**Product**
A six-axis robot on a floor rail that loads pallets into machine tools.

**Who needs it, and why**
- Machine shops that run unmanned shifts with two or more machines beside one track.
- Operators now lift heavy pallets by crane, and the spindles wait.

**What it must do**
- Carry a loaded pallet of up to 120 kg, with pallet and clamping included.
- Set it on tables 0.8 to 1.2 m high, up to 2.5 m from the track's centre line, on either side.
- Travel at least 1.5 m along the track, at 1.5 m/s.
- Repeat a position within ±0.1 mm.
- Keep hold of the pallet when the air fails.
- Have hard stops on the rail and the three main arm axes that hold an overrun at full speed and load.

**What it must fit**
- Track and its fixings: a strip of floor 4.3 × 1.7 m, concrete, up to 8 mm out of level.
- Tool side: ISO 9409-1-125-6-M10.
- Pallet top: three clamping rails of 310 × 90 mm side by side.
- Pallet underside: a zero-point chuck for four 20 mm studs on a 192 mm square.
- Supply: 400 V three-phase, 6 bar air.

**Conditions**
- Indoors, 10 to 40 °C, with coolant mist and chips.

**Volume and cost**
- 40 a year.
- Middle of the market: cost matters, but comes after uptime.

**Shop and suppliers**
- Own milling, turning, grinding, sheet work, welding and assembly. The largest milling table takes 2.2 × 1.7 m.
- Foundries, forges, extruders, moulders, printing services, gear cutters, heat treaters and component dealers are within reach.

The designer's answer:

**What 120 kg at full stretch asks**

The pallet hangs beside the flange, so that the wrist stays clear of the table. Its centre is 328 mm from the flange's axis. With 350 mm from turret axis to shoulder, a 1,150 mm upper arm and a 1,000 mm forearm, the wrist reaches 2,500 mm and the pallet's centre about 2,800.

I estimate 200 kg for the upper arm, 170 for the forearm with its motors, 65 for the wrist and 15 for the gripper. At full stretch the shoulder then holds (200 × 0.55 + 170 × 1.3 + 80 × 2.15 + 120 × 2.48) × 9.81 = 7.9 kN·m. That figure drives the arm's layout.

**An arm that folds past itself**

A forked upper arm would hold the forearm from both sides. It would have to open more than 260 mm, and needs a second bearing in line with the first. I put the upper arm on one side instead. One reducer carries each joint on its own pair of angular-contact bearings, and the forearm swings past the upper arm. The reducer's supplier must confirm the tilting load.

**Helping the shoulder**

The shoulder reducer is rated at 4.9 kN·m, so something must carry the rest. A counterweight giving 5 kN·m on a 0.5 m lever weighs 1,020 kg, and the rail would have to accelerate it. A pulling cylinder with gas accumulators does the same work: 50 mm bore less 25 mm rod at 165 bar gives 24 kN, and on a 210 mm lever 5.1 kN·m. The drive keeps 2.8 kN·m.

**Axis by axis**

- Rail: about 1,600 kg moves. The 8 kN peak gives 5 m/s², so full speed takes 0.3 s. At 1.5 m/s the 81 mm pinion and 12:1 gearbox turn the motor at 4,240 rpm, of 4,500.
- Turret: the stretched arm has about 2,100 kg·m². The 9.8 kN·m peak brings it to 105°/s in 0.4 s.
- Elbow: about 2.6 kN·m, against 3.7 rated.
- Roll and bend: the load's lever is 420 mm at worst, so 120 × 9.81 × 0.42 = 495 N·m, or some 550 with gripper and hand, against 780.
- Flange: 120 × 9.81 × 0.328 = 386 N·m, against 410. This is the tightest axis.

The reducers set the arm's ratings, and its motors could give more; on the rail the motor sets the force. Every motor has a spring-applied brake.

**Three wrist motors behind the elbow**

Motors at the wrist would add 29 kg one metre beyond the elbow, or about 0.3 kN·m, and thicken the part that enters the machine. They sit behind the elbow and drive three concentric shafts through the forearm. The elbow's motor shaft crosses above these, which is why the forearm's axis lies 41 mm below the elbow's.

The forearm is cast aluminium, since iron in the same shape weighs 2.7 times as much. Over 30 K it outgrows steel shafts by 11 × 10⁻⁶ × 1,000 × 30 = 0.33 mm. Each shaft is therefore located at one end only, and the sliding ends have 1 mm of room.

The gears at the motors are hobbed last, on ground bores, in steel that is already tempered. No later heat treatment can distort them, so they need no tooth grinding.

**A track that fits the milling table**

Guides need straight, level seats, which are milled after welding. A one-piece frame is 3.86 m long and doesn't fit the table. Two halves of 1.99 × 1.48 m do. They are lined up on site, shimmed and bolted, and the guides and one rack run across the joints.

With the arm stretched diagonally, one guide block carries about 12 kN. Midway between ties 1,150 mm apart, that bends the 180 × 100 × 10 mm beam by 0.09 mm. Hollow screws level each tie and have 10 mm to spare upward.

Three stock racks lie end to end. The gearbox slides 1.5 mm each way, and a jack screw sets the backlash.

**Holding the pallet without air**

Jaws closed by air would drop the pallet when the air fails. Here a spring pushes a cup with a 6° cone over four balls, which draw the pallet's spigot in. Air only opens the lock: 942 mm² × 0.6 MPa = 565 N, against 330 N of spring.

Two 20 mm pins carry the weight and the 190 N·m at the coupling face. One pallet bush is slotted by 0.6 mm, so that any pallet goes on, warm or cold.

**Processes for forty a year**

Base, turret, upper arm and wrist body are sand-cast in ductile iron, and the forearm and hand in aluminium. They are hollow, with bosses in many directions. As weldments each would need many pieces and jigs; one pattern serves all forty. The castings carry 3 mm of stock on their large seats and mostly 1.5° of draft. Aprons, guards and the connection box are cut or bent sheet, and pins, shafts and sleeves come from bar or tube. The two nose shells are printed in nylon, as a mould wouldn't pay.

Motors, reducers, guides, racks, mitre gears, accumulators, seals and sensors are bought.

**Leads across turning joints**

The turret turns ±185°. Its leads are gripped at both ends of a loose 1,450 mm loop, which twists them by 185 / 1.45 = 128° per metre; the cable is rated for 180. The gripper's air tube and sensor cable run outside the wrist as heat-set spirals. They rub as they wrap, and are a wearing part. At the flange the spiral passes only 1.5 mm over the cap of a zeroing gauge, so wear is to be watched there, and the clips at its ends have to stand higher before release. A passage through the wrist would have to get past the innermost shaft and the mitre gears.

**Stopping an overrun**

A pair of rail buffers of 80 × 120 mm would take 2 × 1,080 J; the carriage brings ½ × 1,600 × 1.5² = 1,800 J. A drive that still pushes with 8 kN would use up the spare 360 J in 45 mm, and such buffers yield 70 mm or more. So they measure 100 × 150 mm, and the same foam takes 1.25³ times as much, or 4.2 kJ a pair. Carriage, rotor and a drive that pushes over 110 mm bring 1,800 + 100 + 880 J = 2.8 kJ. The far pair sits higher than the near one, to clear the guides below it. The end plates are of S355, as each buffer can press with 48 kN.

The turret turns more than a full circle, so its dog drags a buffer along a slot before it stops. A honeycomb block behind the dog crushes at 75 kN, and is then replaced. The arm brings 3.5 kJ. The motor's rotor and the centre gear, at 4,320 and 1,000 rpm, add about 1.1 kJ, and the drive's peak still pushes with 29 kN at the dog. That asks for (3.5 + 1.1) / (75 − 29) = 100 mm, where a stroke of 52 mm would take only 3.9 kJ in all. So the block is 180 mm long and crushes over 120 mm. The dog's housing is 480 mm long to hold one on each side, and the connection box ends 12 mm below its path.

Shoulder and elbow have steel posts with polyurethane sleeves. They are meant for the drives' peak torque, about 50 kN at the post, but not for the energy of full speed, which I put at 2.3 kJ for the shoulder and 0.5 kJ for the elbow. Even the 50 kN are still to be worked out, above all in the forearm's aluminium, on which a pilot of 30 × 11 mm presses with 150 MPa. Both need honeycomb too, crushing well above 50 kN, with stronger posts and dogs; its stroke has to be worked out, rotors included, and may cost some swing.

**Building and servicing**

The floor plates are anchored first, then come frame, guides and carriage. The base, reducer and turret go on as one column. The upper arm and forearm follow, with their carrier screws reached through the motor openings. The balancer is pinned on next, still uncharged. The wrist is built on a bench and pushed into the forearm.

Each arm motor is held by four screws, but the two upper wrist motors come out only after the cable plate above them. Sleeves, honeycomb and spirals are replaced from outside.

**Check against the brief**

- 120 kg: met by the drives' ratings for a load centred on the pallet; the tilting loads on the reducers' bearings are still to be confirmed. With the gripper's own offset the flange has about 5% in hand, so the load's centre may lie less than 20 mm further out. The buyer has yet to say whether the loads keep to that; if not, the flange needs a stronger reducer.
- Reach: met with the present stops, at least 2.79 m at both table heights and on both sides; to be checked again with the shoulder's honeycomb, which may keep the arm from sinking as low.
- Travel and speed: met, 1.7 m and 1.5 m/s.
- Repeatability: to be tested, once the errors of all axes are added up; the rail pinion's 0.1 mm of backlash alone takes ±0.05 mm.
- Pallet held without air: met, by the spring. Hanging from the spigot, 120 kg push the cup back with 1,177 × tan 6° = 124 N, against 210 N.
- Hard stops: missed. By the sums above, rail and turret have the energy capacity for the moving masses, the rotors and a drive that still pushes; the stops of all four axes are still to be proved by a crash test. Before that, the turret's post, no thicker than the shoulder's, and the two M16 screws of its guide have to be calculated for 75 kN. Shoulder and elbow rely on the controller's limits at speed, and their posts are replaced after a crash.
- Floor strip: met, 3.86 × 1.51 m.
- Floor out of level: met, 10 mm.
- Tool flange: met. The rim is 160 mm, as the standard shows; at 152 mm, tools could centre only in the recess.
- Clamping rails and chuck studs: met. Side by side, the three rails take 310 of the pallet's 320 mm, and the four 20 mm studs stand 192 mm apart.
- Supply: to be tested. Motors and lock suit 400 V and 6 bar, but the control cabinet, and the chain and leads that feed the carriage, are still to be added.
- 10 to 40 °C: to be tested; the forearm's shafts have room to slide.
- Coolant and chips: to be tested, above all on the spirals.
- Cost: not costed; pieces and assembly have to be priced against the middle of the market.

Two more points stay open. The installation is estimated at 2.5 t, but the pieces may add up to 2.8 t, so it is to be weighed. Near full bend with the roll axis far round, only some 30 mm remain between neck, nose and hand for the spiral, whose open turns are about 40 mm across and have to lean over there. It must be wound narrower, or its clips moved, until it has room.

Not yet in the model below, and needed before its release:
- The honeycomb, and the stronger posts and dogs, of shoulder and elbow.
- The control cabinet, and the chain and leads that feed the carriage.
- Higher clips for the spiral at the flange, and room for the one between neck, nose and hand.

design.py (build123d, millimetres) builds the pieces and their assembly, and ends with product, the parts list, where each made piece names the folder of its shop programs. Its other words: bodies: what moves as one, the first standing still; joins: how the copies of a body hold; joints: a tree, each at 0 in the pose drawn; stops: copies that meet at the end of a range; loops: pins that close a linkage; couples: gears, screws, belts and cables; springs: their two ends; cables: drawn only; order: each copy with the way it comes from, and how far; show: about six seconds of the product at work; stands: false if it is held, hung or bolted down; mounted: what a wall, door or bench holds; yearly: how many are made in a year; spec: the ratings, loads, sizes and flows of such a product; drives: what moves each axis; tools: tool points with their payload. Part 1 of 6:

FILE: design.py
"""Rail-mounted six-axis robot that loads pallets into machine tools: track, carriage, arm, balancer and pallet gripper."""

import math
from functools import cache
from itertools import accumulate, pairwise
from typing import NamedTuple

from build123d import *


UP, DOWN, NEAR, FAR, FRONT, REAR = (Vector(v) for v in ((0, 0, 1), (0, 0, -1), (0, -1, 0), (0, 1, 0), (1, 0, 0), (-1, 0, 0)))
SIDES = (-1, 1)
PITCH = {3: 0.5, 4: 0.7, 5: 0.8, 6: 1, 8: 1.25, 10: 1.5, 12: 1.75, 14: 2, 16: 2, 20: 2.5, 24: 3}  # ISO 261 coarse
CLEAR = {3: 3.4, 4: 4.5, 5: 5.5, 6: 6.6, 8: 9, 10: 11, 12: 13.5, 14: 15.5, 16: 17.5, 24: 26}  # ISO 273 medium
HEAD = {3: 5.5, 4: 7, 5: 8.5, 6: 10, 8: 13, 10: 16, 12: 18, 14: 21, 16: 24}  # ISO 4762
SINK = {5: (10, 5.5), 6: (11, 6.5), 8: (14, 8.5), 10: (17, 10.5), 12: (20, 13), 14: (23, 20)}  # counterbores: across, deep


class Holes(NamedTuple):
    """Like holes that open toward out. kind: drill, tap, ream, bore (it fits), seat (the same with a lead-in), cone (a seal's way into a bore), slot (for a dowel) or recess (flat floor; depth 0 faces a pad).
    sink: a counterbore. over: stock above the mouth. cored: the opening that is there before. pitch: of a fine thread. point: the drill's. turn: of a slot."""
    kind: str
    d: float
    depth: float
    out: Vector
    at: list
    through: bool = False
    sink: tuple = ()
    over: float = 0
    cored: float = 0
    pitch: float = 0
    point: float = 140
    turn: float = 0

    @property
    def lead(self):
        return self.pitch or PITCH[self.d]

    @property
    def pilot(self):
        """Size and full depth of the drill that goes first."""
        if self.kind == "tap":
            return round(self.d - self.lead + 0.01, 1), self.depth + 3 * self.lead * (not self.through)
        if self.kind == "ream":
            return self.d - (0.2 if self.d <= 13 else 0.5), self.depth + 1.5 * (not self.through and self.point != 118)
        return self.d, self.depth


class Round(NamedTuple):
    """A turned shape: (diameter, z) along its outside and its bore, z rising; grooves as (diameter, from, to); edge: its chamfers."""
    outside: list
    inside: list = []
    grooves: list = []
    edge: float = 0.5


class Gear(NamedTuple):
    """Spur teeth, 20 degrees, from z0 to z1."""
    module: float
    teeth: int
    z0: float
    z1: float
    quenched: bool = False

    @property
    def tip(self):
        return self.module * (self.teeth + 2)

    @property
    def thinned(self):
        return quenched_backlash if self.quenched else backlash


class Key(NamedTuple):
    """DIN 6885 parallel key, and how deep it lies in the shaft."""
    width: float
    height: float
    length: float
    sunk: float


class Pin(NamedTuple):
    """A bought locating pin: its shank, how deep that is pressed in, and its head; with a land, a sword pin."""
    d: float
    length: float
    depth: float
    head: float
    land: float = 0


class Reducer(NamedTuple):
    """A bought cycloidal reducer; z runs from its carrier's face into it."""
    carrier: float
    body: float
    flange: float
    flange_z: tuple
    length: float
    pilot: float
    bore: float
    case_screws: tuple  # thread, circle, count
    carrier_screws: tuple  # thread, circle, angles
    ratio: float


class Motor(NamedTuple):
    """A bought servo motor; its shaft points to +z from the flange's face."""
    square: float
    length: float
    flange: float
    pilot: float
    circle: float
    thread: float
    shaft: float
    shaft_length: float
    key: Key


def sin(angle):
    return math.sin(math.radians(angle))


def cos(angle):
    return math.cos(math.radians(angle))


def spaced(count, first=0.0):
    return [first + 360 * k / count for k in range(count)]


def circle(place, d, angles, z=0.0):
    """Points on a bolt circle about the z axis of place."""
    return [spot(place, d / 2 * cos(a), d / 2 * sin(a), z) for a in angles]


def spot(place, x, y, z):
    return (place * Pos(x, y, z)).position


def corners(x, y):
    return [(i * x, j * y) for i in SIDES for j in SIDES]


def facing(at, out, turn=0.0):
    """A place whose z axis points along out; its x axis lies along x, or along y if out does."""
    across = FAR if abs(out.X) > 0.7 else FRONT
    return Plane(Vector(at), across - out * across.dot(out), out).location * Rot(0, 0, turn)


def way(place):
    return Plane(place).z_dir


def steps(*lengths, z=0.0):
    """The outline of a stepped shaft or bore from (diameter, length) pairs."""
    ends = list(accumulate((length for _, length in lengths), initial=z))
    return [(d, end) for (d, _), *pair in zip(lengths, ends, ends[1:]) for end in pair]


# Fits and stock
press = 0.02  # a pressed shaft is this much over its bore
light_press, firm_press, heavy_press = 0.01, 0.06, 0.08  # under a small bearing; for a pin that only its fit holds; for a large sleeve in a casting
sleeve_press, glue_gap = 0.03, 0.02  # a sleeve that holds bearings closes by less than the gap round their rings, which retaining compound fills
slip, snug = 0.05, 0.02  # a sliding shaft is this much under it; and one that locates, but comes out by hand
lead_in = 0.5  # chamfer at the mouth of a seat
seal_lead, seal_lead_angle = 2, 20  # the cone over which an O-ring is squeezed into its bore, to ISO 3601-2
# Cut edges are broken 0.2 to 0.5 before coating: in the tumbler, by the chamfer mill, or by hand on long bars, large bent sheets and large castings
stock = 3  # machining stock on castings
draft = 1.5
face_mill_r = 25
clamp_d = 9  # holes by which the castings are screwed to their fixtures
soft_edge, crisp_edge = ((0.12, 0.6), (0.35, 0.95)), ((0.15, 0.4), (0.5, 0.8))  # how cast flanks round over
# The gears on the motors run at up to 15 m/s. As the shop grinds no teeth, they are hobbed last, in steel that comes tempered to 30 HRC; at peak torque their flanks bear 470 MPa, the turret's 610
backlash, quenched_backlash = 0.05, 0.08  # off each tooth; the slow gears in the hand are case-hardened, and have room for the quench
pilot_height = 3  # of the centring bosses on reducers and motors

base_z = 450
shoulder_x, shoulder_z = 350, 675
upper_length = 1150
fore_length, fore_drop = 1000, 41
flange_x = 215
upper_rise, elbow_bend, wrist_bend = 30, 81, 39
rail_range = (-500, 1200)
BASE = Pos(0, 0, base_z)
UPPER = BASE * Pos(shoulder_x, 0, shoulder_z) * Rot(0, -upper_rise, 0)
FORE = UPPER * Pos(upper_length, 0, 0) * Rot(0, elbow_bend, 0) * Pos(0, 0, -fore_drop)
WRIST = FORE * Pos(fore_length, 0, 0)
HAND = WRIST * Rot(0, wrist_bend, 0)
GRIPPER = HAND * Pos(flange_x, 0, 0) * Rot(0, -90, 0)

# Bought drives
small_key, tube_key = Key(4, 4, 14, 2.5), Key(6, 4, 12, 2.5)
main_motor = Motor(190, 290, 18, 180, 215, 12, 32, 58, Key(10, 8, 45, 5))
wrist_motor = Motor(122, 212, 12, 110, 145, 8, 22, 50, Key(6, 6, 40, 3.5))
turret_reducer = Reducer(370, 420, 485, (38, 75), 95, 150, 100, (12, 452, 16), (16, 290, spaced(12, 15)), 57)
shoulder_reducer = Reducer(240, 284, 325, (25, 60), 135, 100, 31, (12, 304, 16), (16, 150, spaced(12, 15)), 256)
elbow_reducer = Reducer(210, 252, 292, (25, 55), 125, 100, 31, (10, 272, 16), (16, 150, spaced(12, 15)), 252)
wrist_reducer = Reducer(132, 160, 189, (32, 52), 70, 76, 50, (8, 175, 12), (10, 104, [a + b for a in spaced(3) for b in (-20, 20)]), 81)
flange_reducer = Reducer(116, 134, 168, (1, 18), 59, 50, 24, (8, 150, 8), (8, 100, spaced(6, 15)), 57)
lip_squeeze, pressure_squeeze = 0.6, 1.2  # on the diameter: of oil seals and wipers, and of the balancer's seals
socket_foot = 8  # under a motor's angle sockets
input_collar = (62, 30, 40)  # locates the input in a wrist reducer: across, from, to
case_pilot = 20  # length of the fit behind a case's flange
dowel_d, dowel_height, dowel_play = 8, 8, 2  # clocks each carrier; its pilot centres it, so the dowel lies in a radial slot, and has this play along it
gearbox_ratio = 12


def milled(d):
    """The seat for a bought unit's spigot that is too large for the boring head: the middle of H7."""
    return d + (0.02 if d < 200 else 0.03)


def case_points(reducer, place, z):
    return circle(place, reducer.case_screws[1], spaced(reducer.case_screws[2], 180 / reducer.case_screws[2]), z)


def carrier_points(reducer, place, z=0.0):
    return circle(place, *reducer.carrier_screws[1:], z)


def dowel_points(reducer, place):
    return circle(place, reducer.carrier_screws[1], [sum(reducer.carrier_screws[2][:2]) / 2])


def motor_points(motor, place, z=0.0):
    return circle(place, motor.circle, spaced(4, 45), z)


def dowel_slot(reducer, place):
    at = dowel_points(reducer, place)
    centre = Plane(facing(at[0], way(place))).to_local_coords(place.position)
    return Holes("slot", dowel_d, dowel_height + 1, way(place), at, turn=math.degrees(math.atan2(centre.Y, centre.X)))


def case_threads(reducer, place, depth, side=1):
    """The threads for a case's flange, behind it (side 1) or before it (side 0)."""
    return Holes("tap", reducer.case_screws[0], depth, way(place) * (1 - 2 * side), case_points(reducer, place, reducer.flange_z[side]))


def motor_threads(motor, place, depth, through=False):
    return Holes("tap", motor.thread, depth, -way(place), motor_points(motor, place), through)


# Each axis is zeroed by a cartridge on one link, whose pin a dial gauge follows into a notch in the next
gauge_reach, gauge_head = 26, (11, 8)  # from the cartridge's seat to the face that it reads; across, high


def gauge_thread(read, out, depth, sunk=0.0):
    """The thread for a cartridge that reads a point; sunk: how far its seat lies under the surface."""
    return Holes("tap", 8, depth + sunk, out, [Vector(read) + out * (gauge_reach + sunk)], True, (14, sunk) if sunk else (), pitch=1)


def notch(at, out):
    return Holes("drill", 4, 0.5, out, [at], point=118)


def oil_ports(depth, out, at, **more):
    return Holes("tap", 10, depth, out, at, pitch=1, **more)


# Track
track_length, track_mid = 3800, 475
plate_stock, plate_t, block_pad = 31.75, 30, (112, 190, 1.5)  # the welded carriage is faced on top, and over each block: wide, long, deep
gauge = 400  # from the middle to each guide
guide_w, guide_h, guide_length, guide_pitch = 53, 44, 3720, 120  # size 55 ball guide
strip_w, strip_t = 36, 0.4  # covers the guide's screws
block_w, block_length, block_top, block_holes, block_y = 100, 166, 80, 37.5, 460
seat_xs, seat_t, seat_shoulder, rack_drop = (357, 457), 40, 5, 22  # milled on the welded frame: a face and a shoulder for the guide, and lower down for the rack
beam_w, beam_h, beam_wall, beam_r, beam_x = 100, 180, 10, 18, 385
tie_length, tie_w, tie_h = 1100, 120, 60
tie_ys = [track_mid + 1150 * k for k in (-1.5, -0.5, 0.5, 1.5)]
outrigger_length, outrigger_w, outrigger_t = 380, 100, 20
trough_lip, trough_h, trough_t, trough_length, trough_xs = 40, 150, 4, 3650, (570, 890)
end_w, end_t, end_top, end_arch = 940, 31.75, 495, (520, 150)  # takes 48 kN from each buffer
level_x, level_d, level_pitch, level_top, anchor_d, anchor_length = 505, 36, 2, 215, 20, 255
floor_w, floor_t = 150, 19.05
buffer_d, buffer_length, buffer_stud = 100, 150, 20
buffer_ats = [(145, 400), (420, 440)]  # (x, z): the near pair meets the nose, the far pair the tail and the horn
rack_module, rack_w, rack_teeth, rack_x, rack_mid = 3, 29, 108, 436, 770  # three stock racks, end to end; x: their backs
rack_length, rack_hole_x, rack_pin_y, rack_pin = math.pi * rack_module * rack_teeth, 9, 474.5, (8, 40)
seat_top = base_z - plate_t + block_pad[2] - block_top
beam_top = seat_top - seat_t
tie_top = beam_top - beam_h
level_nut = (55, 18)  # locks each tie to its levelling screw: across, high
level_thread_top = tie_top + level_nut[1] + 10
rack_line = rack_x + rack_w - rack_module
guide_ys = [guide_pitch * k for k in range(-15, 16)]
# The frame is two welded halves, 1991 x 1480, so that each is milled whole on the table. Each stands on four feet of its own: it is levelled, lined up with the other
# by a straightedge along the guides' shoulders, and bolted to it over shims that are picked to fill the gap. Guides and racks run across the joint
joint_y, joint_t, joint_shim_t = guide_pitch / 2, 19.05, 1.52  # the joints lie between two of a guide's screws, one beam's before the middle and the other's beyond it
joint_rim, joint_ears, joint_bolts = 5, (100, -100, 30), (76, (-70, 5))  # from the beam's middle: the ears' x, bottom and top, which the aprons pass over; the bolts' x and heights
seat_spans = ((-track_length / 2, joint_y - joint_shim_t / 2), (joint_y + joint_shim_t / 2, track_length / 2))
beam_spans = ((-track_length / 2, seat_spans[0][1] - joint_t), (seat_spans[1][0] + joint_t, track_length / 2))
joint_holes = Holes("drill", CLEAR[16], joint_t, UP, [(s * joint_bolts[0], y, joint_t) for s in SIDES for y in joint_bolts[1]], True)
rack_mids = [rack_mid + rack_length * k for k in (-1, 0, 1)]
rack_ys = [rack_length / 8 * (k - 3.5) for k in range(8)]
ledge_t = seat_t - rack_drop
trough_screw_xs = [trough_xs[0] + 24, trough_xs[1] - 24]
rail_gauge_at, rail_gauge_d = (-365, 620), 12  # on the carriage, over the notch in the seat's shoulder
on_ledge = lambda ys: [(rack_x + rack_hole_x, mid + y - track_mid, ledge_t) for mid in rack_mids for y in ys]
# The racks' pin holes are drilled and reamed through rack and seat together, once the racks are lined up and screwed down
seat_holes = [Holes("tap", 14, 24, UP, [(gauge, y, seat_t) for y in guide_ys]), Holes("tap", 8, ledge_t, UP, on_ledge(rack_ys), True),
              Holes("ream", rack_pin[0], ledge_t, UP, on_ledge([-rack_pin_y, rack_pin_y]), True), notch((-rail_gauge_at[0], track_mid - rail_gauge_at[1], seat_t + seat_shoulder), UP)]
beam_holes = [Holes("drill", 12, beam_wall, DOWN, [(0, s * (track_length / 2 - 400), -beam_h / 2) for s in SIDES], True)]  # vents
tie_holes = [Holes("recess", level_d - level_pitch, tie_h, UP, [(s * level_x, 0, 0) for s in SIDES], True),
             Holes("tap", level_d, tie_h, UP, [(s * level_x, 0, 0) for s in SIDES], True, pitch=level_pitch)]
outrigger_holes = [Holes("tap", 8, outrigger_t, UP, [(x - tie_length / 2, 0, 0) for x in trough_screw_xs], True),
                   Holes("drill", CLEAR[12], outrigger_t, UP, [(outrigger_length - 20, 0, 0)], True)]
trough_holes = [Holes("drill", CLEAR[8], trough_t, UP, [(trough_screw_xs[0] - trough_xs[0], y - track_mid, trough_t) for y in tie_ys], True)]
trough_earth_hole = Holes("drill", CLEAR[10], trough_t, FRONT, [(trough_t, 295, trough_h / 2)], True)  # for the earthing stud, which the outer wall carries
end_holes = [Holes("tap", 12, end_t, UP, [(s * x, z - tie_top, end_t) for s in SIDES], True) for x, z in buffer_ats]
floor_holes = [Holes("tap", anchor_d, floor_t, UP, [(0, 0, floor_t)], True),
               Holes("drill", CLEAR[12], floor_t, UP, [(x, y, floor_t) for x, y in corners(50, 50)], True)]  # for the chemical anchors in the floor

# Carriage: z = 0 is its top
carriage_x, carriage_near, carriage_far, nose_x, nose_angle = 525, -610, 660, 200, 12
corner_y = carriage_near + (carriage_x - nose_x) * math.tan(math.radians(nose_angle))
cover_y, cover_t = -207, 1.52  # where the corner covers begin
apron_t, apron_r, apron_h, apron_side_h, apron_x, apron_notch = 4.76, 5, 170, 70, 325, (gauge - 32, gauge + 32, 33)
skirt_h, skirt_t, skirt_length = 60, 8, 1180
rail_pinion = Gear(rack_module, 27, 0, rack_w)
drive_x, drive_y = rack_line + rack_module * rail_pinion.teeth / 2, rack_mid
output_d, output_key, pinion_hub, gearbox_reach = 40, Key(12, 8, 56, 5), (62, 35), 64  # the pinion is keyed, shrunk on and screwed against the shaft's shoulder
pinion_washer_shape = Round(steps((54, 6)), steps((CLEAR[12], 6)))
striker_size = (100, 100, 20)  # backs the whole face of a buffer
gearbox_w, gearbox_foot, gearbox_holes, gearbox_nose, gearbox_axis_z, gearbox_neck = 120, (170, 12), (45, 72), 90, 66, 86
tail_xs, tail_y = (385, 580), 870  # the tail carries the drive; it and a horn on the other side meet the far buffers
mesh_travel, jack_length = 1.5, 45  # the gearbox slides so far each way; a jack screw pushes it toward the rack until the pinion has 0.1 of backlash, and takes the teeth's thrust
jack_thread = Holes("tap", 10, tail_xs[1] - drive_x - gearbox_nose / 2 - mesh_travel + 1, FRONT, [(tail_xs[1], drive_y, -plate_t / 2)], True)
pinion_guard_t, pinion_guard_size = 3.04, (104, 82, 138)  # between the bends, flange, high
GEARBOX = Pos(drive_x, drive_y, 0)
RAIL_MOTOR = facing((drive_x - gearbox_neck, drive_y, gearbox_axis_z), FRONT)
foot_bolts = [p for a, b in ((287, 375), (375, 287)) for p in corners(a, b)]
foot_pin_x, foot_pin = 331, Pin(20, 60, 23, 19.96)
sword_pin = foot_pin._replace(head=19.93, land=3)  # the near pin locates the base; the far one only clocks it, and lets the holes' pitches differ by 0.25
cover_screws = [(carriage_x - 25, cover_y - 90), (nose_x + 90, carriage_near + 45)]
carriage_outline = [(-carriage_x, corner_y), (-nose_x, carriage_near), (nose_x, carriage_near), (carriage_x, corner_y), (carriage_x, carriage_far), (tail_xs[1], carriage_far + 30),
                    (tail_xs[1], tail_y), (tail_xs[0], tail_y), (tail_xs[0] - 45, carriage_far), (45 - tail_xs[0], carriage_far), (-tail_xs[0], tail_y),
                    (-buffer_ats[1][0] - buffer_d / 2, tail_y), (-carriage_x, carriage_far)]
block_screw_holes = Holes("drill", CLEAR[12], plate_t, UP, [(x + i, y + j, 0) for x, y in corners(gauge, block_y) for i, j in corners(block_holes, block_holes)], True, SINK[12])
cover_threads = Holes("tap", 5, 10, UP, [(*p, 0) for x, y in cover_screws for p in corners(x, y)])
gearbox_threads = Holes("tap", 10, 20, UP, [(drive_x + x, drive_y + y, 0) for x, y in corners(*gearbox_holes)])
carriage_clamps = Holes("drill", 11, plate_t, UP, [(s * 470, 60 + y, 0) for s in SIDES for y in (-65, 65)], True)
carriage_drains = Holes("drill", 11, plate_t, UP, [(x, y, 0) for x, y in corners(150, 290)], True)  # under the base; the fixture uses them too
rail_gauge_thread = Holes("tap", rail_gauge_d, plate_t, UP, [(*rail_gauge_at, 0)], True)
carriage_holes = [block_screw_holes, cover_threads, gearbox_threads, rail_gauge_thread, jack_thread,
                  Holes("tap", 24, plate_t, UP, [(x, y, 0) for x, y in foot_bolts], True),
                  Holes("ream", foot_pin.d, foot_pin.depth, UP, [(s * foot_pin_x, s * foot_pin_x, 0) for s in SIDES], point=118),
                  Holes("tap", 24, plate_t, UP, [(s * 470, 60, 0) for s in SIDES], True),  # for lifting eyes
                  carriage_clamps, carriage_drains]

# Base: octagons as (z, half width, half diagonal)
foot_h, deck_z, deck_t, base_wall = 30, 290, 30, 20
foot_size = (415, 508)
base_rows = [(foot_h, 405, 425), (218, 388, 350), (260, 290, 284), (deck_z + stock, 232, 232)]
base_room_rows = [(-stock, 384, 412), (204, 369, 334), (242, 280, 272), (deck_z - deck_t, 236, 232)]
window_span, window_zs, window_r = (-45, 150), (118, 194), 20
tower_x, tower_ys, tower_top, tower_opening = 185, (-255, -430), 310, (200, 170, 165)  # opening: wide, high, middle
TURRET_REDUCER = Pos(0, 0, deck_z)
zero_rs, zero_angles, zero_t = (252, 296), (-48, -4), 19.05
zero_screw_angles, zero_gauge_angle = (-38, -14), -26
zero_post_size, zero_read_z = (16, 30, 51), sum(turret_reducer.flange_z) / 2  # the post's cartridge lies level, open from outside, and reads the rim of the reducer's case
ZERO_POST = TURRET_REDUCER * Rot(0, 0, zero_gauge_angle) * Pos(turret_reducer.flange / 2 + gauge_reach, 0, zero_t)
turret_gauge = gauge_thread((-gauge_reach, 0, zero_read_z - zero_t), FRONT, zero_post_size[0])
drain_at, drain_d = circle(Pos(), 210, [45])[0], 10  # through deck and carrier, under the oil of axis 1
# The turret turns 370 degrees, so its dog drags a buffer along a slot, whose ends stop it 3 degrees beyond each limit
trail_r, trail_travel, trail_slot, trail_size, trail_screw_y, trail_boss_d = 340, 93, 44, (84, 350, 31.75), 152, 56
box_w, box_zs, box_depth, box_t, box_return = 390, (25, 350), 150, 4.76, 38  # its top passes under the dog's housing
gasket_t, gasket_set, gasket_w = 2, 1.7, 14  # free, squeezed, wide
box_mid = sum(box_zs) / 2
earth_at, lug_t = (-150, 168), 2
box_screws = [*((x, z) for x in (-150, 150) for z in (70, 265)), earth_at]  # the last is the earth's own
lid_screws = [(x, z) for x in (-32, 165) for z in (box_zs[0] + 22, box_zs[1] - 22)]
plug_at, plug_size, plug_flange, plug_screws, plug_window = (-160, 253), (45, 140, 72), 5.5, (16, 65), (35, 112)  # size 24B: holes 32 x 130
socket_at, socket_d, socket_screws = (-85, 185), 20, 17
BOX = facing((0, tower_ys[1], 0), NEAR)
BOX_COVER = BOX * Pos(0, 0, box_depth + gasket_set)
# Two rubber stars grip the leads that cross axis 1: one under a saddle, on a bracket that reaches from the box into the base, and one in the top of the turret's tube.
# Between them the leads lie loose and greased in a loop, which takes the turret's twist. They are clamped untwisted, with the turret in the middle of its range
star_d, star_t, star_squeeze = 66, 25, 2
harness_lanes = [(14, 13, 12), (14, 13, -12), (22, -12, 0), (8, -8, -22), (8, -8, 22)]  # across, and x, y in the tube: motors 1 and 2, the arm's trunk, air, data
loop_r, loop_z = 140, 40
bracket_size, bracket_z = (145, 120, 45), 90  # long, wide, leg; its top
saddle_y, saddle_t, saddle_screw_x, saddle_w = -315, 2, 46, 110
star_z = bracket_z + (star_d - star_squeeze) / 2
HARNESS_BRACKET = Plane((0, tower_ys[1] - 2 * box_t, bracket_z), NEAR, DOWN).location
saddle_threads = Holes("tap", 5, box_t, DOWN, [(HARNESS_BRACKET.position.Y - saddle_y, s * saddle_screw_x, 0) for s in SIDES], True)
base_under_holes = [Holes("recess", 26, 2, DOWN, carrier_points(turret_reducer, TURRET_REDUCER, -deck_t), over=2)]
base_drain = Holes("tap", 14, deck_t, DOWN, [drain_at + UP * (deck_z - deck_t)], True, (24, 2), over=2, pitch=1.5)
trail_threads = Holes("tap", 16, 30, UP, [(trail_r, s * trail_screw_y, deck_z) for s in SIDES])
trail_holes = Holes("drill", CLEAR[16], trail_size[2], UP, [(0, s * trail_screw_y, trail_size[2]) for s in SIDES], True, (26, 17))
foot_holes = Holes("drill", CLEAR[24], foot_h, UP, [(x, y, foot_h) for x, y in foot_bolts], True, (48, 2), over=2)
zero_threads = Holes("tap", 8, 16, UP, circle(TURRET_REDUCER, sum(zero_rs), zero_screw_angles))
base_top_holes = [Holes("seat", milled(turret_reducer.pilot), deck_t, UP, [(0, 0, deck_z)], True, cored=turret_reducer.pilot - 2 * stock),
                  Holes("drill", CLEAR[16], deck_t, UP, carrier_points(turret_reducer, TURRET_REDUCER), True), dowel_slot(turret_reducer, TURRET_REDUCER), zero_threads, trail_threads]
base_pin_holes = Holes("ream", foot_pin.d, foot_h, DOWN, [(x, y, 0) for x, y in corners(foot_pin_x, foot_pin_x)], True)
base_clamps = Holes("drill", clamp_d, deck_t + stock, UP, circle(Pos(), 210, spaced(4), deck_z + stock), True)
box_threads = Holes("tap", 8, base_wall, NEAR, [spot(BOX, x, z, 0) for x, z in box_screws], True)
zero_holes = Holes("drill", CLEAR[8], zero_t, UP, circle(Pos(0, 0, zero_t), sum(zero_rs), zero_screw_angles), True, SINK[8])
lid_threads = Holes("tap", 4, box_t, UP, [(x, z, box_depth) for x, z in lid_screws], True)
plug_threads = Holes("tap", 4, box_t, UP, [(plug_at[0] + x, plug_at[1] + z, box_t) for x, z in corners(*plug_screws)], True)
socket_threads = Holes("tap", 4, box_t, UP, [(socket_at[0] + s * socket_screws, socket_at[1], box_t) for s in SIDES], True)

# Turret: side outlines as (x, z)
ring_z = deck_z + turret_reducer.flange_z[1]
skirt_profile = [(245, 395), (232, 414), (208, 434), (170, 458), (100, 480)]
bell_profile = [(236, 404), (204, 432), (174, 466), (159, 515), (153, 580), (146, 660)]  # the skirt flows into the near flank
rib_outline, rib_y = [(20, 482), (70, 452), (200, 448), (310, 454), (352, 478), (318, 506), (200, 518), (70, 514)], -158  # swells out of the near flank, from the bell to under the shoulder
lug_outline, lug_y = [(-84, 368), (-2, 368), (-10, 404)], -256
chamber_profile = [(turret_reducer.body / 2 - stock, ring_z + 25), (150, 425)]
turret_rim = [(-518, 615), (-492, 535), (-420, 472), (-320, 420), (-200, 398), (0, 396), (200, 400), (335, 436), (450, 498), (530, 595), (545, 695), (502, 800),
              (410, 862), (300, 866), (200, 832), (100, 784), (0, 745), (-120, 720), (-250, 714), (-360, 714), (-445, 700), (-500, 664)]
turret_room = [(-492, 612), (-466, 546), (-402, 494), (-260, 454), (-120, 462), (40, 462), (190, 464), (222, 505), (182, 590), (168, 690), (170, 775), (100, 758), (0, 722), (-120, 698), (-250, 692), (-355, 690), (-440, 674)]
turret_pocket = [(170, 466), (215, 448), (320, 454), (392, 492), (345, 506), (270, 530), (222, 572), (170, 570)]  # under the shoulder
turret_near, turret_far, turret_wall, turret_rounding = -150, 52, 20, (34, 20)
shoulder_face, shoulder_wall, shoulder_room_d, collar_ds, collar_y = -100, 30, 290, (384, 336), -156
shoulder_motor_y, shoulder_boss_ds = 100, (350, 296)
SHOULDER_REDUCER = facing((shoulder_x, shoulder_face, shoulder_z), NEAR)
SHOULDER_MOTOR = facing((shoulder_x, shoulder_motor_y, shoulder_z), NEAR, 180)
centre_gear, turret_pinion = Gear(2.5, 104, 100, 125), Gear(2.5, 24, 0, 27)
turret_motor_angle, turret_motor_z, pad_w, pad_z, pinion_way_d = 78, 470, 212, 395, 84
TURRET_MOTOR = facing(circle(Pos(0, 0, turret_motor_z), centre_gear.module * (centre_gear.teeth + turret_pinion.teeth), [turret_motor_angle])[0], DOWN, 90)
turret_pinion_z = deck_z + centre_gear.z0 - 1
turret_pinion_shape = Round(steps((turret_pinion.tip, turret_pinion.z1), (52, 48)), steps((main_motor.shaft - press, 75)))
tube_d, tube_zs = 76, (250, 460)
tube_seal = (turret_reducer.bore, 75, 10)  # keeps the oil of axis 1 out of the base
cable_tube_shape = Round(steps((tube_seal[1], 175), (tube_d + heavy_press, 35), z=tube_zs[0]), steps((64, 210), z=tube_zs[0]), edge=1)
hatch_xs, hatch_ys = (-360, -232), (-92, 18)  # the opening in the tail's top
port_at, port_d = (-135, 600), 120  # the harness leaves here
pivot_at, pivot_boss_d, pivot_face, pivot_depth = (-443, 625), 116, -205, 70
stop_r, stop_ear_d, stop_face, stop_d = 250, 56, -125, 50
# Dogs and posts meet 3 degrees beyond each limit. Those of shoulder and elbow take the 50 kN of the drives' peak torque on their pilots; at speed, the controller's limits stop these two axes
stop_thread, stop_pilot = 20, (30, 12)
stop_stud = steps((stop_thread, 20), (16.4, 4), (stop_pilot[0] - slip, stop_pilot[1] - 1), z=-35)
stop_holes = lambda out, at, depth=38, through=False: Holes("tap", stop_thread, depth, out, at, through, stop_pilot)
shoulder_stops = [(shoulder_x + stop_r * cos(a), stop_face, shoulder_z + stop_r * sin(a)) for a in (-8, 153)]
# The dog of axis 1 slides in a housing, between two blocks of honeycomb, which bear the drive's 29 kN unharmed. The arm at full reach and speed with 120 kg brings 3.5 kJ, and rotor and centre gear 1.1:
# a block then crushes at 75 kN, takes up to 5.5 kJ in 120 mm besides what the drive adds, and is replaced
dog_housing_size, dog_housing_z, dog_screws = (480, 114, 38), 400, [*corners(65, 44), *corners(190, 44)]
crush_size, crush_stroke, crush_r, slider_length, slider_play, turret_dog_pin = (180, 64, 26), 120, 8.5, 76, 0.3, (40, 47)
DOG_HOUSING = Pos(0, trail_r, dog_housing_z)
dog_arm_w, dog_arm_zs, dog_arm_ys = 456, (388, 442), (100, trail_r + dog_housing_size[1] / 2)  # from the pad of motor 1; it carries the housing, and is its lid
dog_seat_y = trail_r - dog_housing_size[1] / 2 - 2
dog_housing_holes = Holes("drill", CLEAR[12], dog_housing_size[2], DOWN, [(x, y, -dog_housing_size[2]) for x, y in dog_screws], True, SINK[12])
dog_housing_threads = Holes("tap", 12, 19, DOWN, [spot(DOG_HOUSING, x, y, 0) for x, y in dog_screws])
trail_play = 0.3
shoe_length = trail_size[2] + trail_play
shoe_shape = Round(steps((52, 10), (trail_slot - trail_play, shoe_length), z=-shoe_length - 10), steps((stop_thread, shoe_length + 10 - stop_pilot[1]), stop_pilot, z=-shoe_length - 10))
shoulder_gauge_angle, shoulder_gauge_y = -60, -140
shoulder_gauge_out = Vector(cos(shoulder_gauge_angle), 0, sin(shoulder_gauge_angle))
shoulder_gauge = gauge_thread(Vector(shoulder_x, shoulder_gauge_y, shoulder_z) + shoulder_gauge_out * shoulder_reducer.flange / 2, shoulder_gauge_out, 21)
shoulder_gauge_seat = Holes("drill", 14, 2, shoulder_gauge_out, [shoulder_gauge.at[0] + shoulder_gauge_out * 2.8], over=2, point=118)  # the head's edge bears in its cone
finger_angle = 230  # the finger is the coarse mark: over the post, it has the notch of axis 1 under the cartridge
finger_holes = [Holes("drill", 5, 20, FRONT, [(10, 0, 12)], True)]  # for a tommy bar
FINGER = Rot(0, 0, finger_angle) * facing((skirt_profile[0][0], 0, ring_z + 12), FRONT)
finger_shape = Round([(12, -18), (12, -3), (9.4, -3), (9.4, 0), (20, 0), (20, 60), (12, 125)])
RESOLVER_BOX = facing((-360, turret_far, 465), FAR, -31)
resolver_size, resolver_wall, resolver_rim, resolver_lid_t = (200, 160, 60), 8, 12, 3.04  # wall: its floor
board_size, board_holes, board_t, spacer_h = (150, 100), (70, 45), 1.6, 10
board_sockets = [(side * 67, y) for side in (1, -1) for y in (9.25, -9.75, -28.75, 28.25)]  # cabinet, resolvers 1 and 2, gripper; resolvers 3 to 6
resolver_screws = [(-5, -56), (50, -56), (50, 8)]
resolver_floor_holes = Holes("drill", CLEAR[6], resolver_wall, UP, [(x, y, resolver_wall) for x, y in resolver_screws], True)
resolver_lid_threads = Holes("tap", 4, 10, UP, [(i * (resolver_size[0] / 2 - 5), j * (resolver_size[1] / 2 - 5), resolver_size[2]) for i in (-1, 0, 1) for j in (-1, 0, 1) if i or j])
spacer_threads = Holes("tap", 3, resolver_wall, UP, [(x, y, resolver_wall) for x, y in corners(*board_holes)], True)
entry_ds, entry_ys, entry_z = (8, 7, 7, 10), (-15, 15, 45, -45), 38  # the leads to the first four sockets; a gland seals and grips each
resolver_entries = Holes("tap", 16, resolver_rim, FRONT, [(resolver_size[0] / 2, y, entry_z) for y in entry_ys], True, pitch=1.5)
turret_under_holes = [Holes("recess", 2 * skirt_profile[0][0] + 6, 0, DOWN, [(0, 0, ring_z)], over=stock, cored=turret_reducer.body - 2 * stock),
                      Holes("seat", milled(turret_reducer.body), case_pilot + 2, DOWN, [(0, 0, ring_z)], cored=turret_reducer.body - 2 * stock),
                      Holes("seat", tube_d, 41, DOWN, [(0, 0, chamber_profile[1][1])], cored=tube_d - 2 * stock),
                      case_threads(turret_reducer, TURRET_REDUCER, 22)]
turret_near_holes = [Holes("recess", shoulder_reducer.carrier + 10, 0, NEAR, [SHOULDER_REDUCER.position], over=stock, cored=shoulder_reducer.pilot - 2 * stock),
                     Holes("seat", shoulder_reducer.pilot, shoulder_wall, NEAR, [SHOULDER_REDUCER.position], True, cored=shoulder_reducer.pilot - 2 * stock),
                     Holes("drill", CLEAR[16], shoulder_wall, NEAR, carrier_points(shoulder_reducer, SHOULDER_REDUCER), True), dowel_slot(shoulder_reducer, SHOULDER_REDUCER),
                     Holes("recess", pivot_boss_d + 6, 0, NEAR, [(pivot_at[0], pivot_face, pivot_at[1])], over=stock),
                     Holes("seat", 50, pivot_depth + 2, NEAR, [(pivot_at[0], pivot_face, pivot_at[1])]),
                     Holes("recess", stop_ear_d + 2, 0, NEAR, shoulder_stops, over=28), stop_holes(NEAR, shoulder_stops)]
turret_plugs = Holes("tap", 14, shoulder_wall, FAR, circle(SHOULDER_MOTOR, 222, (90, 270)), True, pitch=1.5)  # oil
turret_far_holes = [Holes("recess", shoulder_boss_ds[1] + 8, 0, FAR, [SHOULDER_MOTOR.position], over=stock, cored=main_motor.pilot - 2 * stock),
                    Holes("seat", milled(main_motor.pilot), shoulder_wall, FAR, [SHOULDER_MOTOR.position], True, cored=main_motor.pilot - 2 * stock),
                    Holes("recess", 26, 2, FAR, carrier_points(shoulder_reducer, SHOULDER_REDUCER, -shoulder_wall), over=2),
                    motor_threads(main_motor, SHOULDER_MOTOR, 20), Holes("tap", 6, 12, FAR, [spot(RESOLVER_BOX, x, y, 0) for x, y in resolver_screws]), turret_plugs]
turret_pilot = Holes("bore", milled(main_motor.pilot), 8, UP, [TURRET_MOTOR.position], cored=main_motor.pilot - 2 * stock)
turret_filler = Holes("tap", 14, 16, UP, [(-85, 78, turret_motor_z)], pitch=1.5, point=118)  # the oil of axis 1 is filled here
turret_jig_holes = [motor_threads(main_motor, TURRET_MOTOR, 20), Holes("tap", 12, 20, way(FINGER), [FINGER.position]), turret_filler,
                    Holes("drill", 10, turret_motor_z - chamber_profile[1][1] + 1, UP, turret_filler.at, True), shoulder_gauge_seat, shoulder_gauge]
turret_clamps = [Holes("drill", clamp_d, 80, DOWN, [(hatch_xs[1] - x, sum(hatch_ys) / 2 + y, 398) for x in (24, 56) for y in (-26, 26)], True),  # they drain the tail
                 Holes("drill", clamp_d, 80, NEAR, circle(facing((port_at[0], -200, port_at[1]), NEAR), 70, spaced(6)), True),
                 Holes("drill", turret_jig_holes[0].pilot[0], turret_motor_z + 8 - dog_arm_zs[0], UP, [max(turret_jig_holes[0].at, key=lambda p: p.X + p.Y) + UP * 8], True)]

# Upper arm: outlines at its widest and at its outer face, as (x, z)
arm_inner, arm_parting, arm_outer, arm_wall, arm_land = -160, -190, -310, 18, 5
arm_rim = [(15, 286), (70, 262), (122, 216), (192, 181), (336, 152), (506, 137), (674, 127), (849, 126), (962, 136), (1075, 158), (1150, 167), (1232, 147), (1297, 83), (1316, 0),
           (1297, -83), (1232, -147), (1150, -167), (1060, -160), (955, -146), (783, -140), (601, -147), (416, -160), (274, -174), (135, -190), (45, -198), (5, -180),
           (26, -100), (36, 5), (10, 100), (-28, 160), (-51, 215), (-33, 266)]
arm_face = [(15, 277), (60, 255), (104, 210), (184, 167), (332, 125), (499, 110), (667, 102), (839, 104), (965, 120), (1078, 144), (1150, 155), (1225, 138), (1287, 78), (1305, 0),
            (1287, -78), (1225, -138), (1150, -155), (1062, -142), (960, -121), (790, -108), (615, -109), (435, -122), (265, -145), (130, -166), (54, -181), (27, -168),
            (54, -100), (64, 6), (36, 104), (-16, 166), (-42, 216), (-26, 260)]
arm_room = [(62, 130), (105, 170), (200, 138), (335, 114), (500, 99), (667, 91), (839, 93), (965, 106), (1090, 105), (1120, 0), (1090, -105), (960, -109), (790, -100), (615, -102), (435, -115),
            (265, -135), (140, -140), (82, -125), (86, 0)]
hub_profile = [(179, -190), (174, -208), (160, -232), (128, -254), (70, -266), (0, -268)]
head_ring_d = 322
arm_ports, arm_port_d = (380, 590), 90  # the harness runs inside between them, and crosses the forearm's plane 560 from the elbow, beyond the 460 that the wrist motors sweep
harness_tube, harness_flange = (60, 54, 310), (130, 112, 4.76)  # across, bore, long; across, circle, thick
HARNESS_FLANGE = facing((arm_ports[1], arm_inner - arm_land - 1, 0), FAR)
tube_bush_shape = Round(steps((harness_tube[1] + 0.4, 12), (harness_tube[0] - 1, 5), z=-12), steps((48, 17), z=-12), edge=1)  # keeps the harness off each tube's edge
harness_threads = Holes("tap", 6, arm_wall, FAR, circle(HARNESS_FLANGE, harness_flange[1], spaced(4, 45)), True)
arm_pads, arm_pad_size, arm_pad_holes = [(195, 0), (885, 0)], (44, 140, 2), (-16, 16)  # on the outer face: (x, z); wide, long, high; the fixture holds the arm through their threads
crank_at, balancer_y, fork_w, fork_r = (15, 220), -250, 44, 60
cap_at, cap_size, cap_angle, cap_t = (19, 216), (48, 29, 20), -42, 3.04  # an oval: half length, half width, end radius
elbow_face, dog_r = -105, 190
ARM_SHOULDER = facing((0, shoulder_face, 0), NEAR)
ARM_ELBOW = facing((upper_length, elbow_face, 0), NEAR)
dog_boss = (64, 22)  # inside the arm: across, high
dog_threads = stop_holes(FAR, [(x, arm_inner - arm_land, 0) for x in (stop_r, upper_length - dog_r)], arm_wall + dog_boss[1], True)
dog_shape = Round([*stop_stud, (36, 0), (36, 28)], edge=1)
post_d, post_collar, post_length = 30, 6, stop_face - arm_inner
post_shape = Round([*stop_stud, *steps((stop_d, post_collar), (post_d, post_length - post_collar))], edge=1)
post_holes = [Holes("drill", 8, post_d, FRONT, [(post_d / 2, 0, post_length - 9)], True)]  # for a tommy bar
dog_flat, dog_flat_h = 2, 12
arm_inner_holes = [h for r, place, ring in ((shoulder_reducer, ARM_SHOULDER, 2 * hub_profile[0][0]), (elbow_reducer, ARM_ELBOW, head_ring_d)) for h in (
    Holes("recess", ring + 4, 0, FAR, [spot(place, 0, 0, r.flange_z[1])], over=stock, cored=r.body - 2 * stock),
    Holes("seat", milled(r.body), case_pilot + 1, FAR, [spot(place, 0, 0, r.flange_z[1])], cored=r.body - 2 * stock), case_threads(r, place, 2 * r.case_screws[0] - 1))] + [
    dog_threads, Holes("recess", harness_flange[0] + 2, 0, FAR, [HARNESS_FLANGE.position], over=1, cored=arm_port_d), harness_threads]
# The crank pin slides in. A screw from the arm's inner face draws its shoulder, the bearing's inner ring and a spacer against a pad in the fork; without the screw, it is pushed out from there
crank_ds, crank_pad_d, crank_pad_y, crank_socket = (48, 40), 46, balancer_y + fork_w / 2 - 1, 37
crank_pad = Holes("recess", crank_ds[0] - 0.5, 0, NEAR, [(crank_at[0], crank_pad_y, crank_at[1])], over=stock)
arm_outer_holes = [Holes("seat", crank_ds[0], balancer_y - fork_w / 2 - arm_outer, NEAR, [(crank_at[0], arm_outer, crank_at[1])], True), crank_pad, Holes("bore", crank_ds[1], crank_socket, NEAR, crank_pad.at)]
crank_screw_hole = Holes("drill", CLEAR[12], arm_inner - arm_land - crank_pad_y - crank_socket, FAR, [(crank_at[0], arm_inner - arm_land, crank_at[1])], True, SINK[12], over=1)
arm_clamps = [Holes("drill", 7, 66, out, [(cap_at[0] + along * cos(cap_angle), y, cap_at[1] + along * sin(cap_angle)) for along in (-41, 33)], True)
              for out, y in ((NEAR, arm_outer), (FAR, arm_inner - arm_land))]  # under the pin's cap
arm_pad_threads = Holes("tap", 10, arm_wall + arm_pad_size[2], NEAR, [(x, arm_outer - arm_pad_size[2], z + step) for x, z in arm_pads for step in arm_pad_holes], True)
arm_pad_clamps = Holes("drill", clamp_d, 2 * arm_wall, FAR, [(x, arm_inner, z) for x, _, z in arm_pad_threads.at], True)  # facing them

# Balancer: x runs from its rear pivot toward the crank pin. Charged to 110 bar, it works at 120 to 165 bar (190 on a quick stroke) and lifts with 5 kN m when the arm is down
pivot_point, crank_point = spot(BASE, pivot_at[0], balancer_y, pivot_at[1]), spot(UPPER, crank_at[0], balancer_y, crank_at[1])
pin_span = (crank_point - pivot_point).length
BALANCER = Plane(pivot_point, crank_point - pivot_point, (crank_point - pivot_point).cross(FAR)).location
roller_w = 28  # of both sealed spherical roller bearings
eye_d, eye_t, eye_neck, eye_face, eye_cover_t, eye_circle = 128, 70, 76, 88, 6, 110
bore_d, barrel_d, barrel_xs, rod_d, rod_thread = 50, 63, (84, 402), 25, 20  # bore and rod
manifold_xs, manifold_z, manifold_t, manifold_d, oil_x, oil_d = (378, 440), 100, 50, 88, 415, 8
splay, oil_port, accumulator_d, accumulator_length = 19, (388, 85), 120, 196
rod_eye_d, rod_eye_t, rod_eye_neck, rod_eye_end = 110, 40, 38, 85
piston_length, rod_length, gland_circle, gland_nose = 32, 368, 72, 37  # the piston stays clear of the eye at dead centre, and of the gland even when the arm's lower buffer is squeezed flat
gland_d, guide_band = 54, (1.5, 9.7)  # the gland's seat is wider than the bore, so that the piston's seal passes the ports untouched; a guide ring's section
barrel_shape = Round(steps((barrel_d, barrel_xs[1] - barrel_xs[0]), z=barrel_xs[0]),
                     [(bore_d + 1, barrel_xs[0]), (bore_d + 1, barrel_xs[0] + 14), (bore_d, barrel_xs[0] + 16), (bore_d, barrel_xs[1] - 6), (bore_d + 3, barrel_xs[1])], edge=0)  # honed once it is welded: a run-out, the bore, a lead-in
# The bellows is discs of coated fabric, vulcanised together at their rims. Its folds close to 25 and open to 300; they have 32 at dead centre, and 292 with the arm down
bellows_d, bellows_root_d, bellows_folds, cuff, cuff_t = 100, 46, 10, 10, 2
cuff_bead = (1, 2)  # keeps the clip on the wide cuff: high, long
bellows_vents = (8, 70, (240, 300))  # two gauzes, low in its front wall: across, circle, angles
rod_x = pin_span - rod_eye_end - rod_length  # the rod's rear shoulder
ACCUMULATORS = [facing((oil_port[0], 0, s * oil_port[1]), Vector(-cos(splay), 0, s * sin(splay))) for s in SIDES]
GLAND = facing((manifold_xs[1], 0, 0), FRONT)
pivot_pin_shape = Round(steps((50 + firm_press, pivot_depth), (60, pivot_face - balancer_y - roller_w / 2), (50 + press, roller_w - 0.5), z=-pivot_depth), edge=1)
pivot_pin_holes = [Holes("tap", 12, 22, UP, [(0, 0, pivot_pin_shape.outside[-1][1])])]
pivot_washer_shape = Round(steps((60, 6)), steps((CLEAR[12], 6)))

crank_shoulder = balancer_y - roller_w / 2 - arm_outer
crank_length, crank_spacer_t = crank_pad_y + crank_socket - 2 - arm_outer, crank_pad_y - balancer_y - roller_w / 2
crank_pin_shape = Round(steps((crank_ds[1] - snug, crank_length - crank_shoulder), (crank_ds[0] - snug, crank_shoulder), z=-crank_length), edge=1)
crank_spacer_shape = Round(steps((crank_ds[0], crank_spacer_t)), steps((crank_ds[1] + 0.2, crank_spacer_t)))
crank_clip = (80, 83.5, 2.5)  # DIN 472: bore, groove, thick
crank_pin_holes = [Holes("tap", 6, 14, UP, [(0, 0, 0)]), Holes("tap", 12, 24, DOWN, [(0, 0, -crank_length)])]
eye_cover_shape = Round(steps((90 - 2 * slip, (eye_t - roller_w) / 2), (eye_d, eye_cover_t), z=(roller_w - eye_t) / 2), steps((78, (eye_t - roller_w) / 2), z=(roller_w - eye_t) / 2))
eye_cover_holes = [Holes("drill", CLEAR[5], eye_cover_t, UP, circle(Pos(0, 0, eye_cover_t), eye_circle, spaced(4, 45)), True)]
eye_grease, rod_eye_grease = (Holes("tap", 6, d / 2 - seat / 2 + 0.5, DOWN, [(0, 0, -d / 2)], True) for d, seat in ((eye_d, 90), (rod_eye_d, 80)))  # to the bearings' grease grooves
eye_holes = [Holes("seat", 90 - press, (eye_t + roller_w) / 2, NEAR, [(0, -eye_t / 2, 0)]), Holes("recess", 78, eye_t, FAR, [(0, eye_t / 2, 0)], True),
             Holes("tap", 5, 12, NEAR, circle(facing((0, -eye_t / 2, 0), NEAR), eye_circle, spaced(4, 45))), Holes("recess", barrel_d + 0.2, eye_face - barrel_xs[0], FRONT, [(eye_face, 0, 0)])]
barrel_holes = [Holes("drill", 3, (barrel_d - bore_d) / 2, FAR, [(0, barrel_d / 2, barrel_xs[0] + 9)], True)]  # vents the room behind the piston
gland_shape = Round(steps((40, 18), (gland_d - slip, 19), (manifold_d, 16), (rod_eye_neck, cuff + 1), z=-gland_nose), steps((rod_d + 0.4, 64), z=-gland_nose), [(gland_d - 4.8, -13, -9)])
rod_guide_grooves = [(rod_d + 2 * guide_band[0], z, z + guide_band[1]) for z in (-23, 2)]
rod_seal_groove, wiper_groove = (33, -33, -26.7), (33, 19, 23)  # ISO 5597 and ISO 6195; each lies behind a narrow land, over which it is folded in
gland_holes = [Holes("drill", CLEAR[8], 16, UP, circle(Pos(0, 0, 16), gland_circle, spaced(4, 45)), True, SINK[8])]
oil_plugs = [oil_ports(10, UP * s, [(oil_x, 0, s * manifold_z)]) for s in SIDES]  # below, a burst disc; above, the plug at which the air is bled
service_ports = oil_ports(10, FAR, [(oil_x, manifold_t / 2, z) for z in (78, -70)])  # a gauge, and a coupling by which oil is topped up or let down under pressure
manifold_holes = [Holes("recess", barrel_d + 0.2, barrel_xs[1] - manifold_xs[0], REAR, [(manifold_xs[0], 0, 0)]),
                  Holes("seat", gland_d, manifold_xs[1] - barrel_xs[1], FRONT, [GLAND.position], True), Holes("tap", 8, 16, FRONT, circle(GLAND, gland_circle, spaced(4, 45))),
                  *[Holes("drill", oil_d, manifold_z - gland_d / 2 + 1, h.out, h.at, True) for h in oil_plugs], *oil_plugs,
                  Holes("drill", 4, manifold_t / 2 - 2, FAR, service_ports.at, point=118), service_ports._replace(point=118),
                  *[h for a in ACCUMULATORS for h in (Holes("drill", oil_d, 29, way(a), [a.position], point=118), Holes("tap", 18, 14, way(a), [a.position], pitch=1.5))]]
piston_grooves = [(bore_d - 2 * guide_band[0], 9, 9 + guide_band[1]), (39, 22.8, 27)]  # guide ring, and seal to ISO 7425
piston_shape = Round(steps((bore_d - 0.5, piston_length)), steps((rod_thread, piston_length - 4), (20.8, 4)), piston_grooves, 0.3)  # an O-ring in its mouth seals the thread
piston_holes = [Holes("drill", 5, 8, DOWN, [(s * 17, 0, 0) for s in SIDES], point=118)]  # for a pin spanner
rod_holes = [Holes("drill", 6, rod_d, FRONT, [(rod_d / 2, 0, rod_length - 9)], True)]  # for a tommy bar; the gland goes on from the other end, and never reaches it
rod_shape = Round([(rod_thread, -30), (rod_thread, -4), (17.6, -4), (17.6, 0), (rod_d, 0), (rod_d, rod_length), (17.6, rod_length), (17.6, rod_length + 4), (rod_thread, rod_length + 4), (rod_thread, rod_length + 26)], edge=1)
rod_eye_holes = [Holes("seat", 80 - press, (rod_eye_t + roller_w) / 2, NEAR, [(0, -rod_eye_t / 2, 0)]), Holes("recess", 70, rod_eye_t, FAR, [(0, rod_eye_t / 2, 0)], True),
                 Holes("tap", rod_thread, 29, REAR, [(-rod_eye_end, 0, 0)], pitch=1.5)]

# Forearm: x along axis 4, from under the elbow; rows as (x, bottom, top, far side, near side, fullness)
fore_rear, motor_plate_t, roll_face = -173, 22, 745
fore_nose = roll_face - wrist_reducer.flange_z[1]
fore_rows = [(fore_rear - stock, -148, 152, -132, 131, 5), (-120, -150, 158, -129, 132, 5), (0, -150, 165, -120, 133, 5), (140, -141, 152, -118, 135, 4), (260, -124, 108, -116, 138, 3.3),
             (380, -116, 100, -114, 136, 2.9), (520, -119, 104, -114, 127, 2.3), (640, -117, 113, -115, 117, 2), (fore_nose + stock, -116, 116, -116, 116, 2)]
fore_room_rows = [(-92, -128, 138, -92, 75, 5), (0, -132, 146, -92, 75, 5), (110, -126, 135, -92, 75, 4), (220, -112, 80, -98, 88, 3.3), (380, -102, 80, -100, 104, 2.8),
                  (520, -104, 84, -100, 108, 2.3), (595, -92, 86, -90, 92, 2), (645, -75, 75, -75, 75, 2)]
gear_room, bulkhead_x = (212, 244, 45), -116  # wide, high, corner
scoop_from, bulge_at, bulge_profile = -120, (440, 95), [(222, 0), (214, 14), (192, 27), (150, 40)]  # the flat round the elbow, and the rounded step out of it
elbow_motor_y, elbow_wall, elbow_boss_ds = 120, 30, (232, 280)
# A steel disc spreads the carrier screws' load on the aluminium, and its seal keeps the oil in the elbow's reducer
elbow_disc_d, elbow_disc_t, elbow_seal, elbow_disc_y = 176, 10, (47, elbow_reducer.bore - 1, 7), elbow_face + elbow_wall - 2
elbow_disc_shape = Round(steps((elbow_reducer.pilot - slip, 4), (elbow_disc_d, elbow_disc_t), z=-4), steps((40, 7), (elbow_seal[0], elbow_seal[2]), z=-4))
ELBOW_DISC = facing((0, elbow_disc_y, fore_drop), FAR)
elbow_disc_holes = Holes("drill", CLEAR[16], elbow_disc_t, UP, carrier_points(elbow_reducer, Pos(), elbow_disc_t), True)
elbow_ports = [oil_ports(10, FAR * s, circle(Pos(), elbow_reducer.flange, [90 * s], sum(elbow_reducer.flange_z) / 2)) for s in SIDES]  # in the case's flange: filler and drain
elbow_gauge_angle, elbow_gauge_y = 27, -138
ELBOW_LUG = Pos(0, 0, fore_drop) * Rot(0, -elbow_gauge_angle, 0)
elbow_gauge = gauge_thread(spot(ELBOW_LUG, elbow_reducer.flange / 2, elbow_gauge_y, 0), Plane(ELBOW_LUG).x_dir, 22)
# A cup with a seal closes the back of the roll reducer; its oil is also that of the wrist's body and of the bend reducer
roll_cover_x, roll_cover_d, roll_seal = 632, 156, (55, 40, 7)
roll_cover_shape = Round(steps((76, 10), (roll_cover_d - 10, 8), (roll_cover_d - slip, 8)), steps((46, 3), (roll_seal[0], roll_seal[2]), (64, 4), (roll_cover_d - 20, 12)))
roll_ports = [oil_ports(12, out, [FRONT * 665 + out * r]) for out, r in ((Vector(0, cos(60), sin(60)), 115), (DOWN, 117))]
# The gripper's air tube and sensor cable are one twin lead of polyurethane, which P-clips grip on the far side of forearm, neck, hand and gripper, so that each span crosses one axis.
# Across roll and flange it is heat-set into a spiral, which stretches as it wraps round the wrist and draws itself back; across the bend the two are parted, and stand out in a bow
tool_air_d, tool_cable_d = 6, 5
spiral_r, spiral_bend, roll_turns, flange_turns, bow_r = 18, 21, 22, 16, 32  # spiral_bend: the radius by which each straight end runs into the turns
lead_clip_ats, clip_bore, clip_rise, clip_reach, clip_w = [(420, 118, 22), (520, 118, 22)], tool_air_d + tool_cable_d, 8.5, 16, 14
neck_post_h, gripper_post_h, clip_post_stud = 70, 25, 9  # hexagon spacers, which bring these two clips level with their spirals
lead_clip_threads = Holes("tap", 6, 10, FAR, lead_clip_ats)
elbow_relief = [(306, -150), (300, -116), (262, -116), (258, -106)]  # clears the reducer's case and its screws: (diameter, y)
ELBOW_REDUCER = facing((0, elbow_face, fore_drop), NEAR)
ELBOW_MOTOR = facing((0, elbow_motor_y, fore_drop), NEAR, 90)
ROLL_REDUCER = facing((roll_face, 0, 0), REAR)
elbow_stops = [(dog_r * cos(a), stop_face, fore_drop + dog_r * sin(a)) for a in (-9, 44)]
ledge_xs, ledge_ys, ledge_z = (222, 486), (-127, 30), 95
holder_r, holder_rise, holder_t, holder_ring, holder_screw_x = 58, 55, 44, (80, 70, 2), 26
holder_places = [(284, -48), (422, -90)]
post_xs, post_size, dress_z = (-148, 186), (34, 70), 205
dress_xs, dress_w, dress_drops, dress_t = (-335, 221), 200, (58, 72), 4.76
FORE_TUBE = facing((-20, 135, dress_z - harness_tube[0] / 2), FAR)  # under a tongue of the dress plate; it takes the harness in beyond the end of motor 3
junction_at, junction_size, junction_screws = (-20, 15), (190, 140, 35), (80, 55)
valve_at, valve_size, valve_screws = (128, 62), (70, 36, 32), 25
guard_t, guard_z, guard_length, guard_w, guard_leg, guard_screws = 4.76, -172, 150, 240, (10, 120, -96), [(35, -110), (95, -110)]
spigot_d, spigot_length, shell_d, shell_t, shell_end, shell_r, shell_mouth = 222, 21, 230, 3.8, 806, 45, 134
wrist_gear, wrist_pinion, gear_step = Gear(2, 72, 0, 14), Gear(2, 32, 0, 15), 16.5
gear_span = wrist_gear.module * (wrist_gear.teeth + wrist_pinion.teeth) / 2
motor_x = fore_rear - motor_plate_t
motor_angles = {6: 50.6, 5: 129.4, 4: 230.6}  # round axis 4, from the far side upward
gear_xs = {axis: fore_rear + 2 + gear_step * k for k, axis in enumerate(motor_angles)}
WRIST_MOTORS = {axis: facing((motor_x, gear_span * cos(a), gear_span * sin(a)), FRONT, 0 if a < 180 else -90) for axis, a in motor_angles.items()}
motor_plate_size = (262, 296, 20)
plate_screws = [(-119, 0), (119, 0), (0, 136), (0, -136), (119, -80), (70, -134)]
motor_plate_screws = Holes("drill", CLEAR[8], motor_plate_t, REAR, [(motor_x, y, z) for y, z in plate_screws], True, SINK[8])
guard_threads = Holes("tap", 6, 12, REAR, [(motor_x, y, z) for y, z in guard_screws])
plate_pins = [(fore_rear, 119, -40), (fore_rear, -119, 70)]  # a dowel and a sword pin set the gears' centres
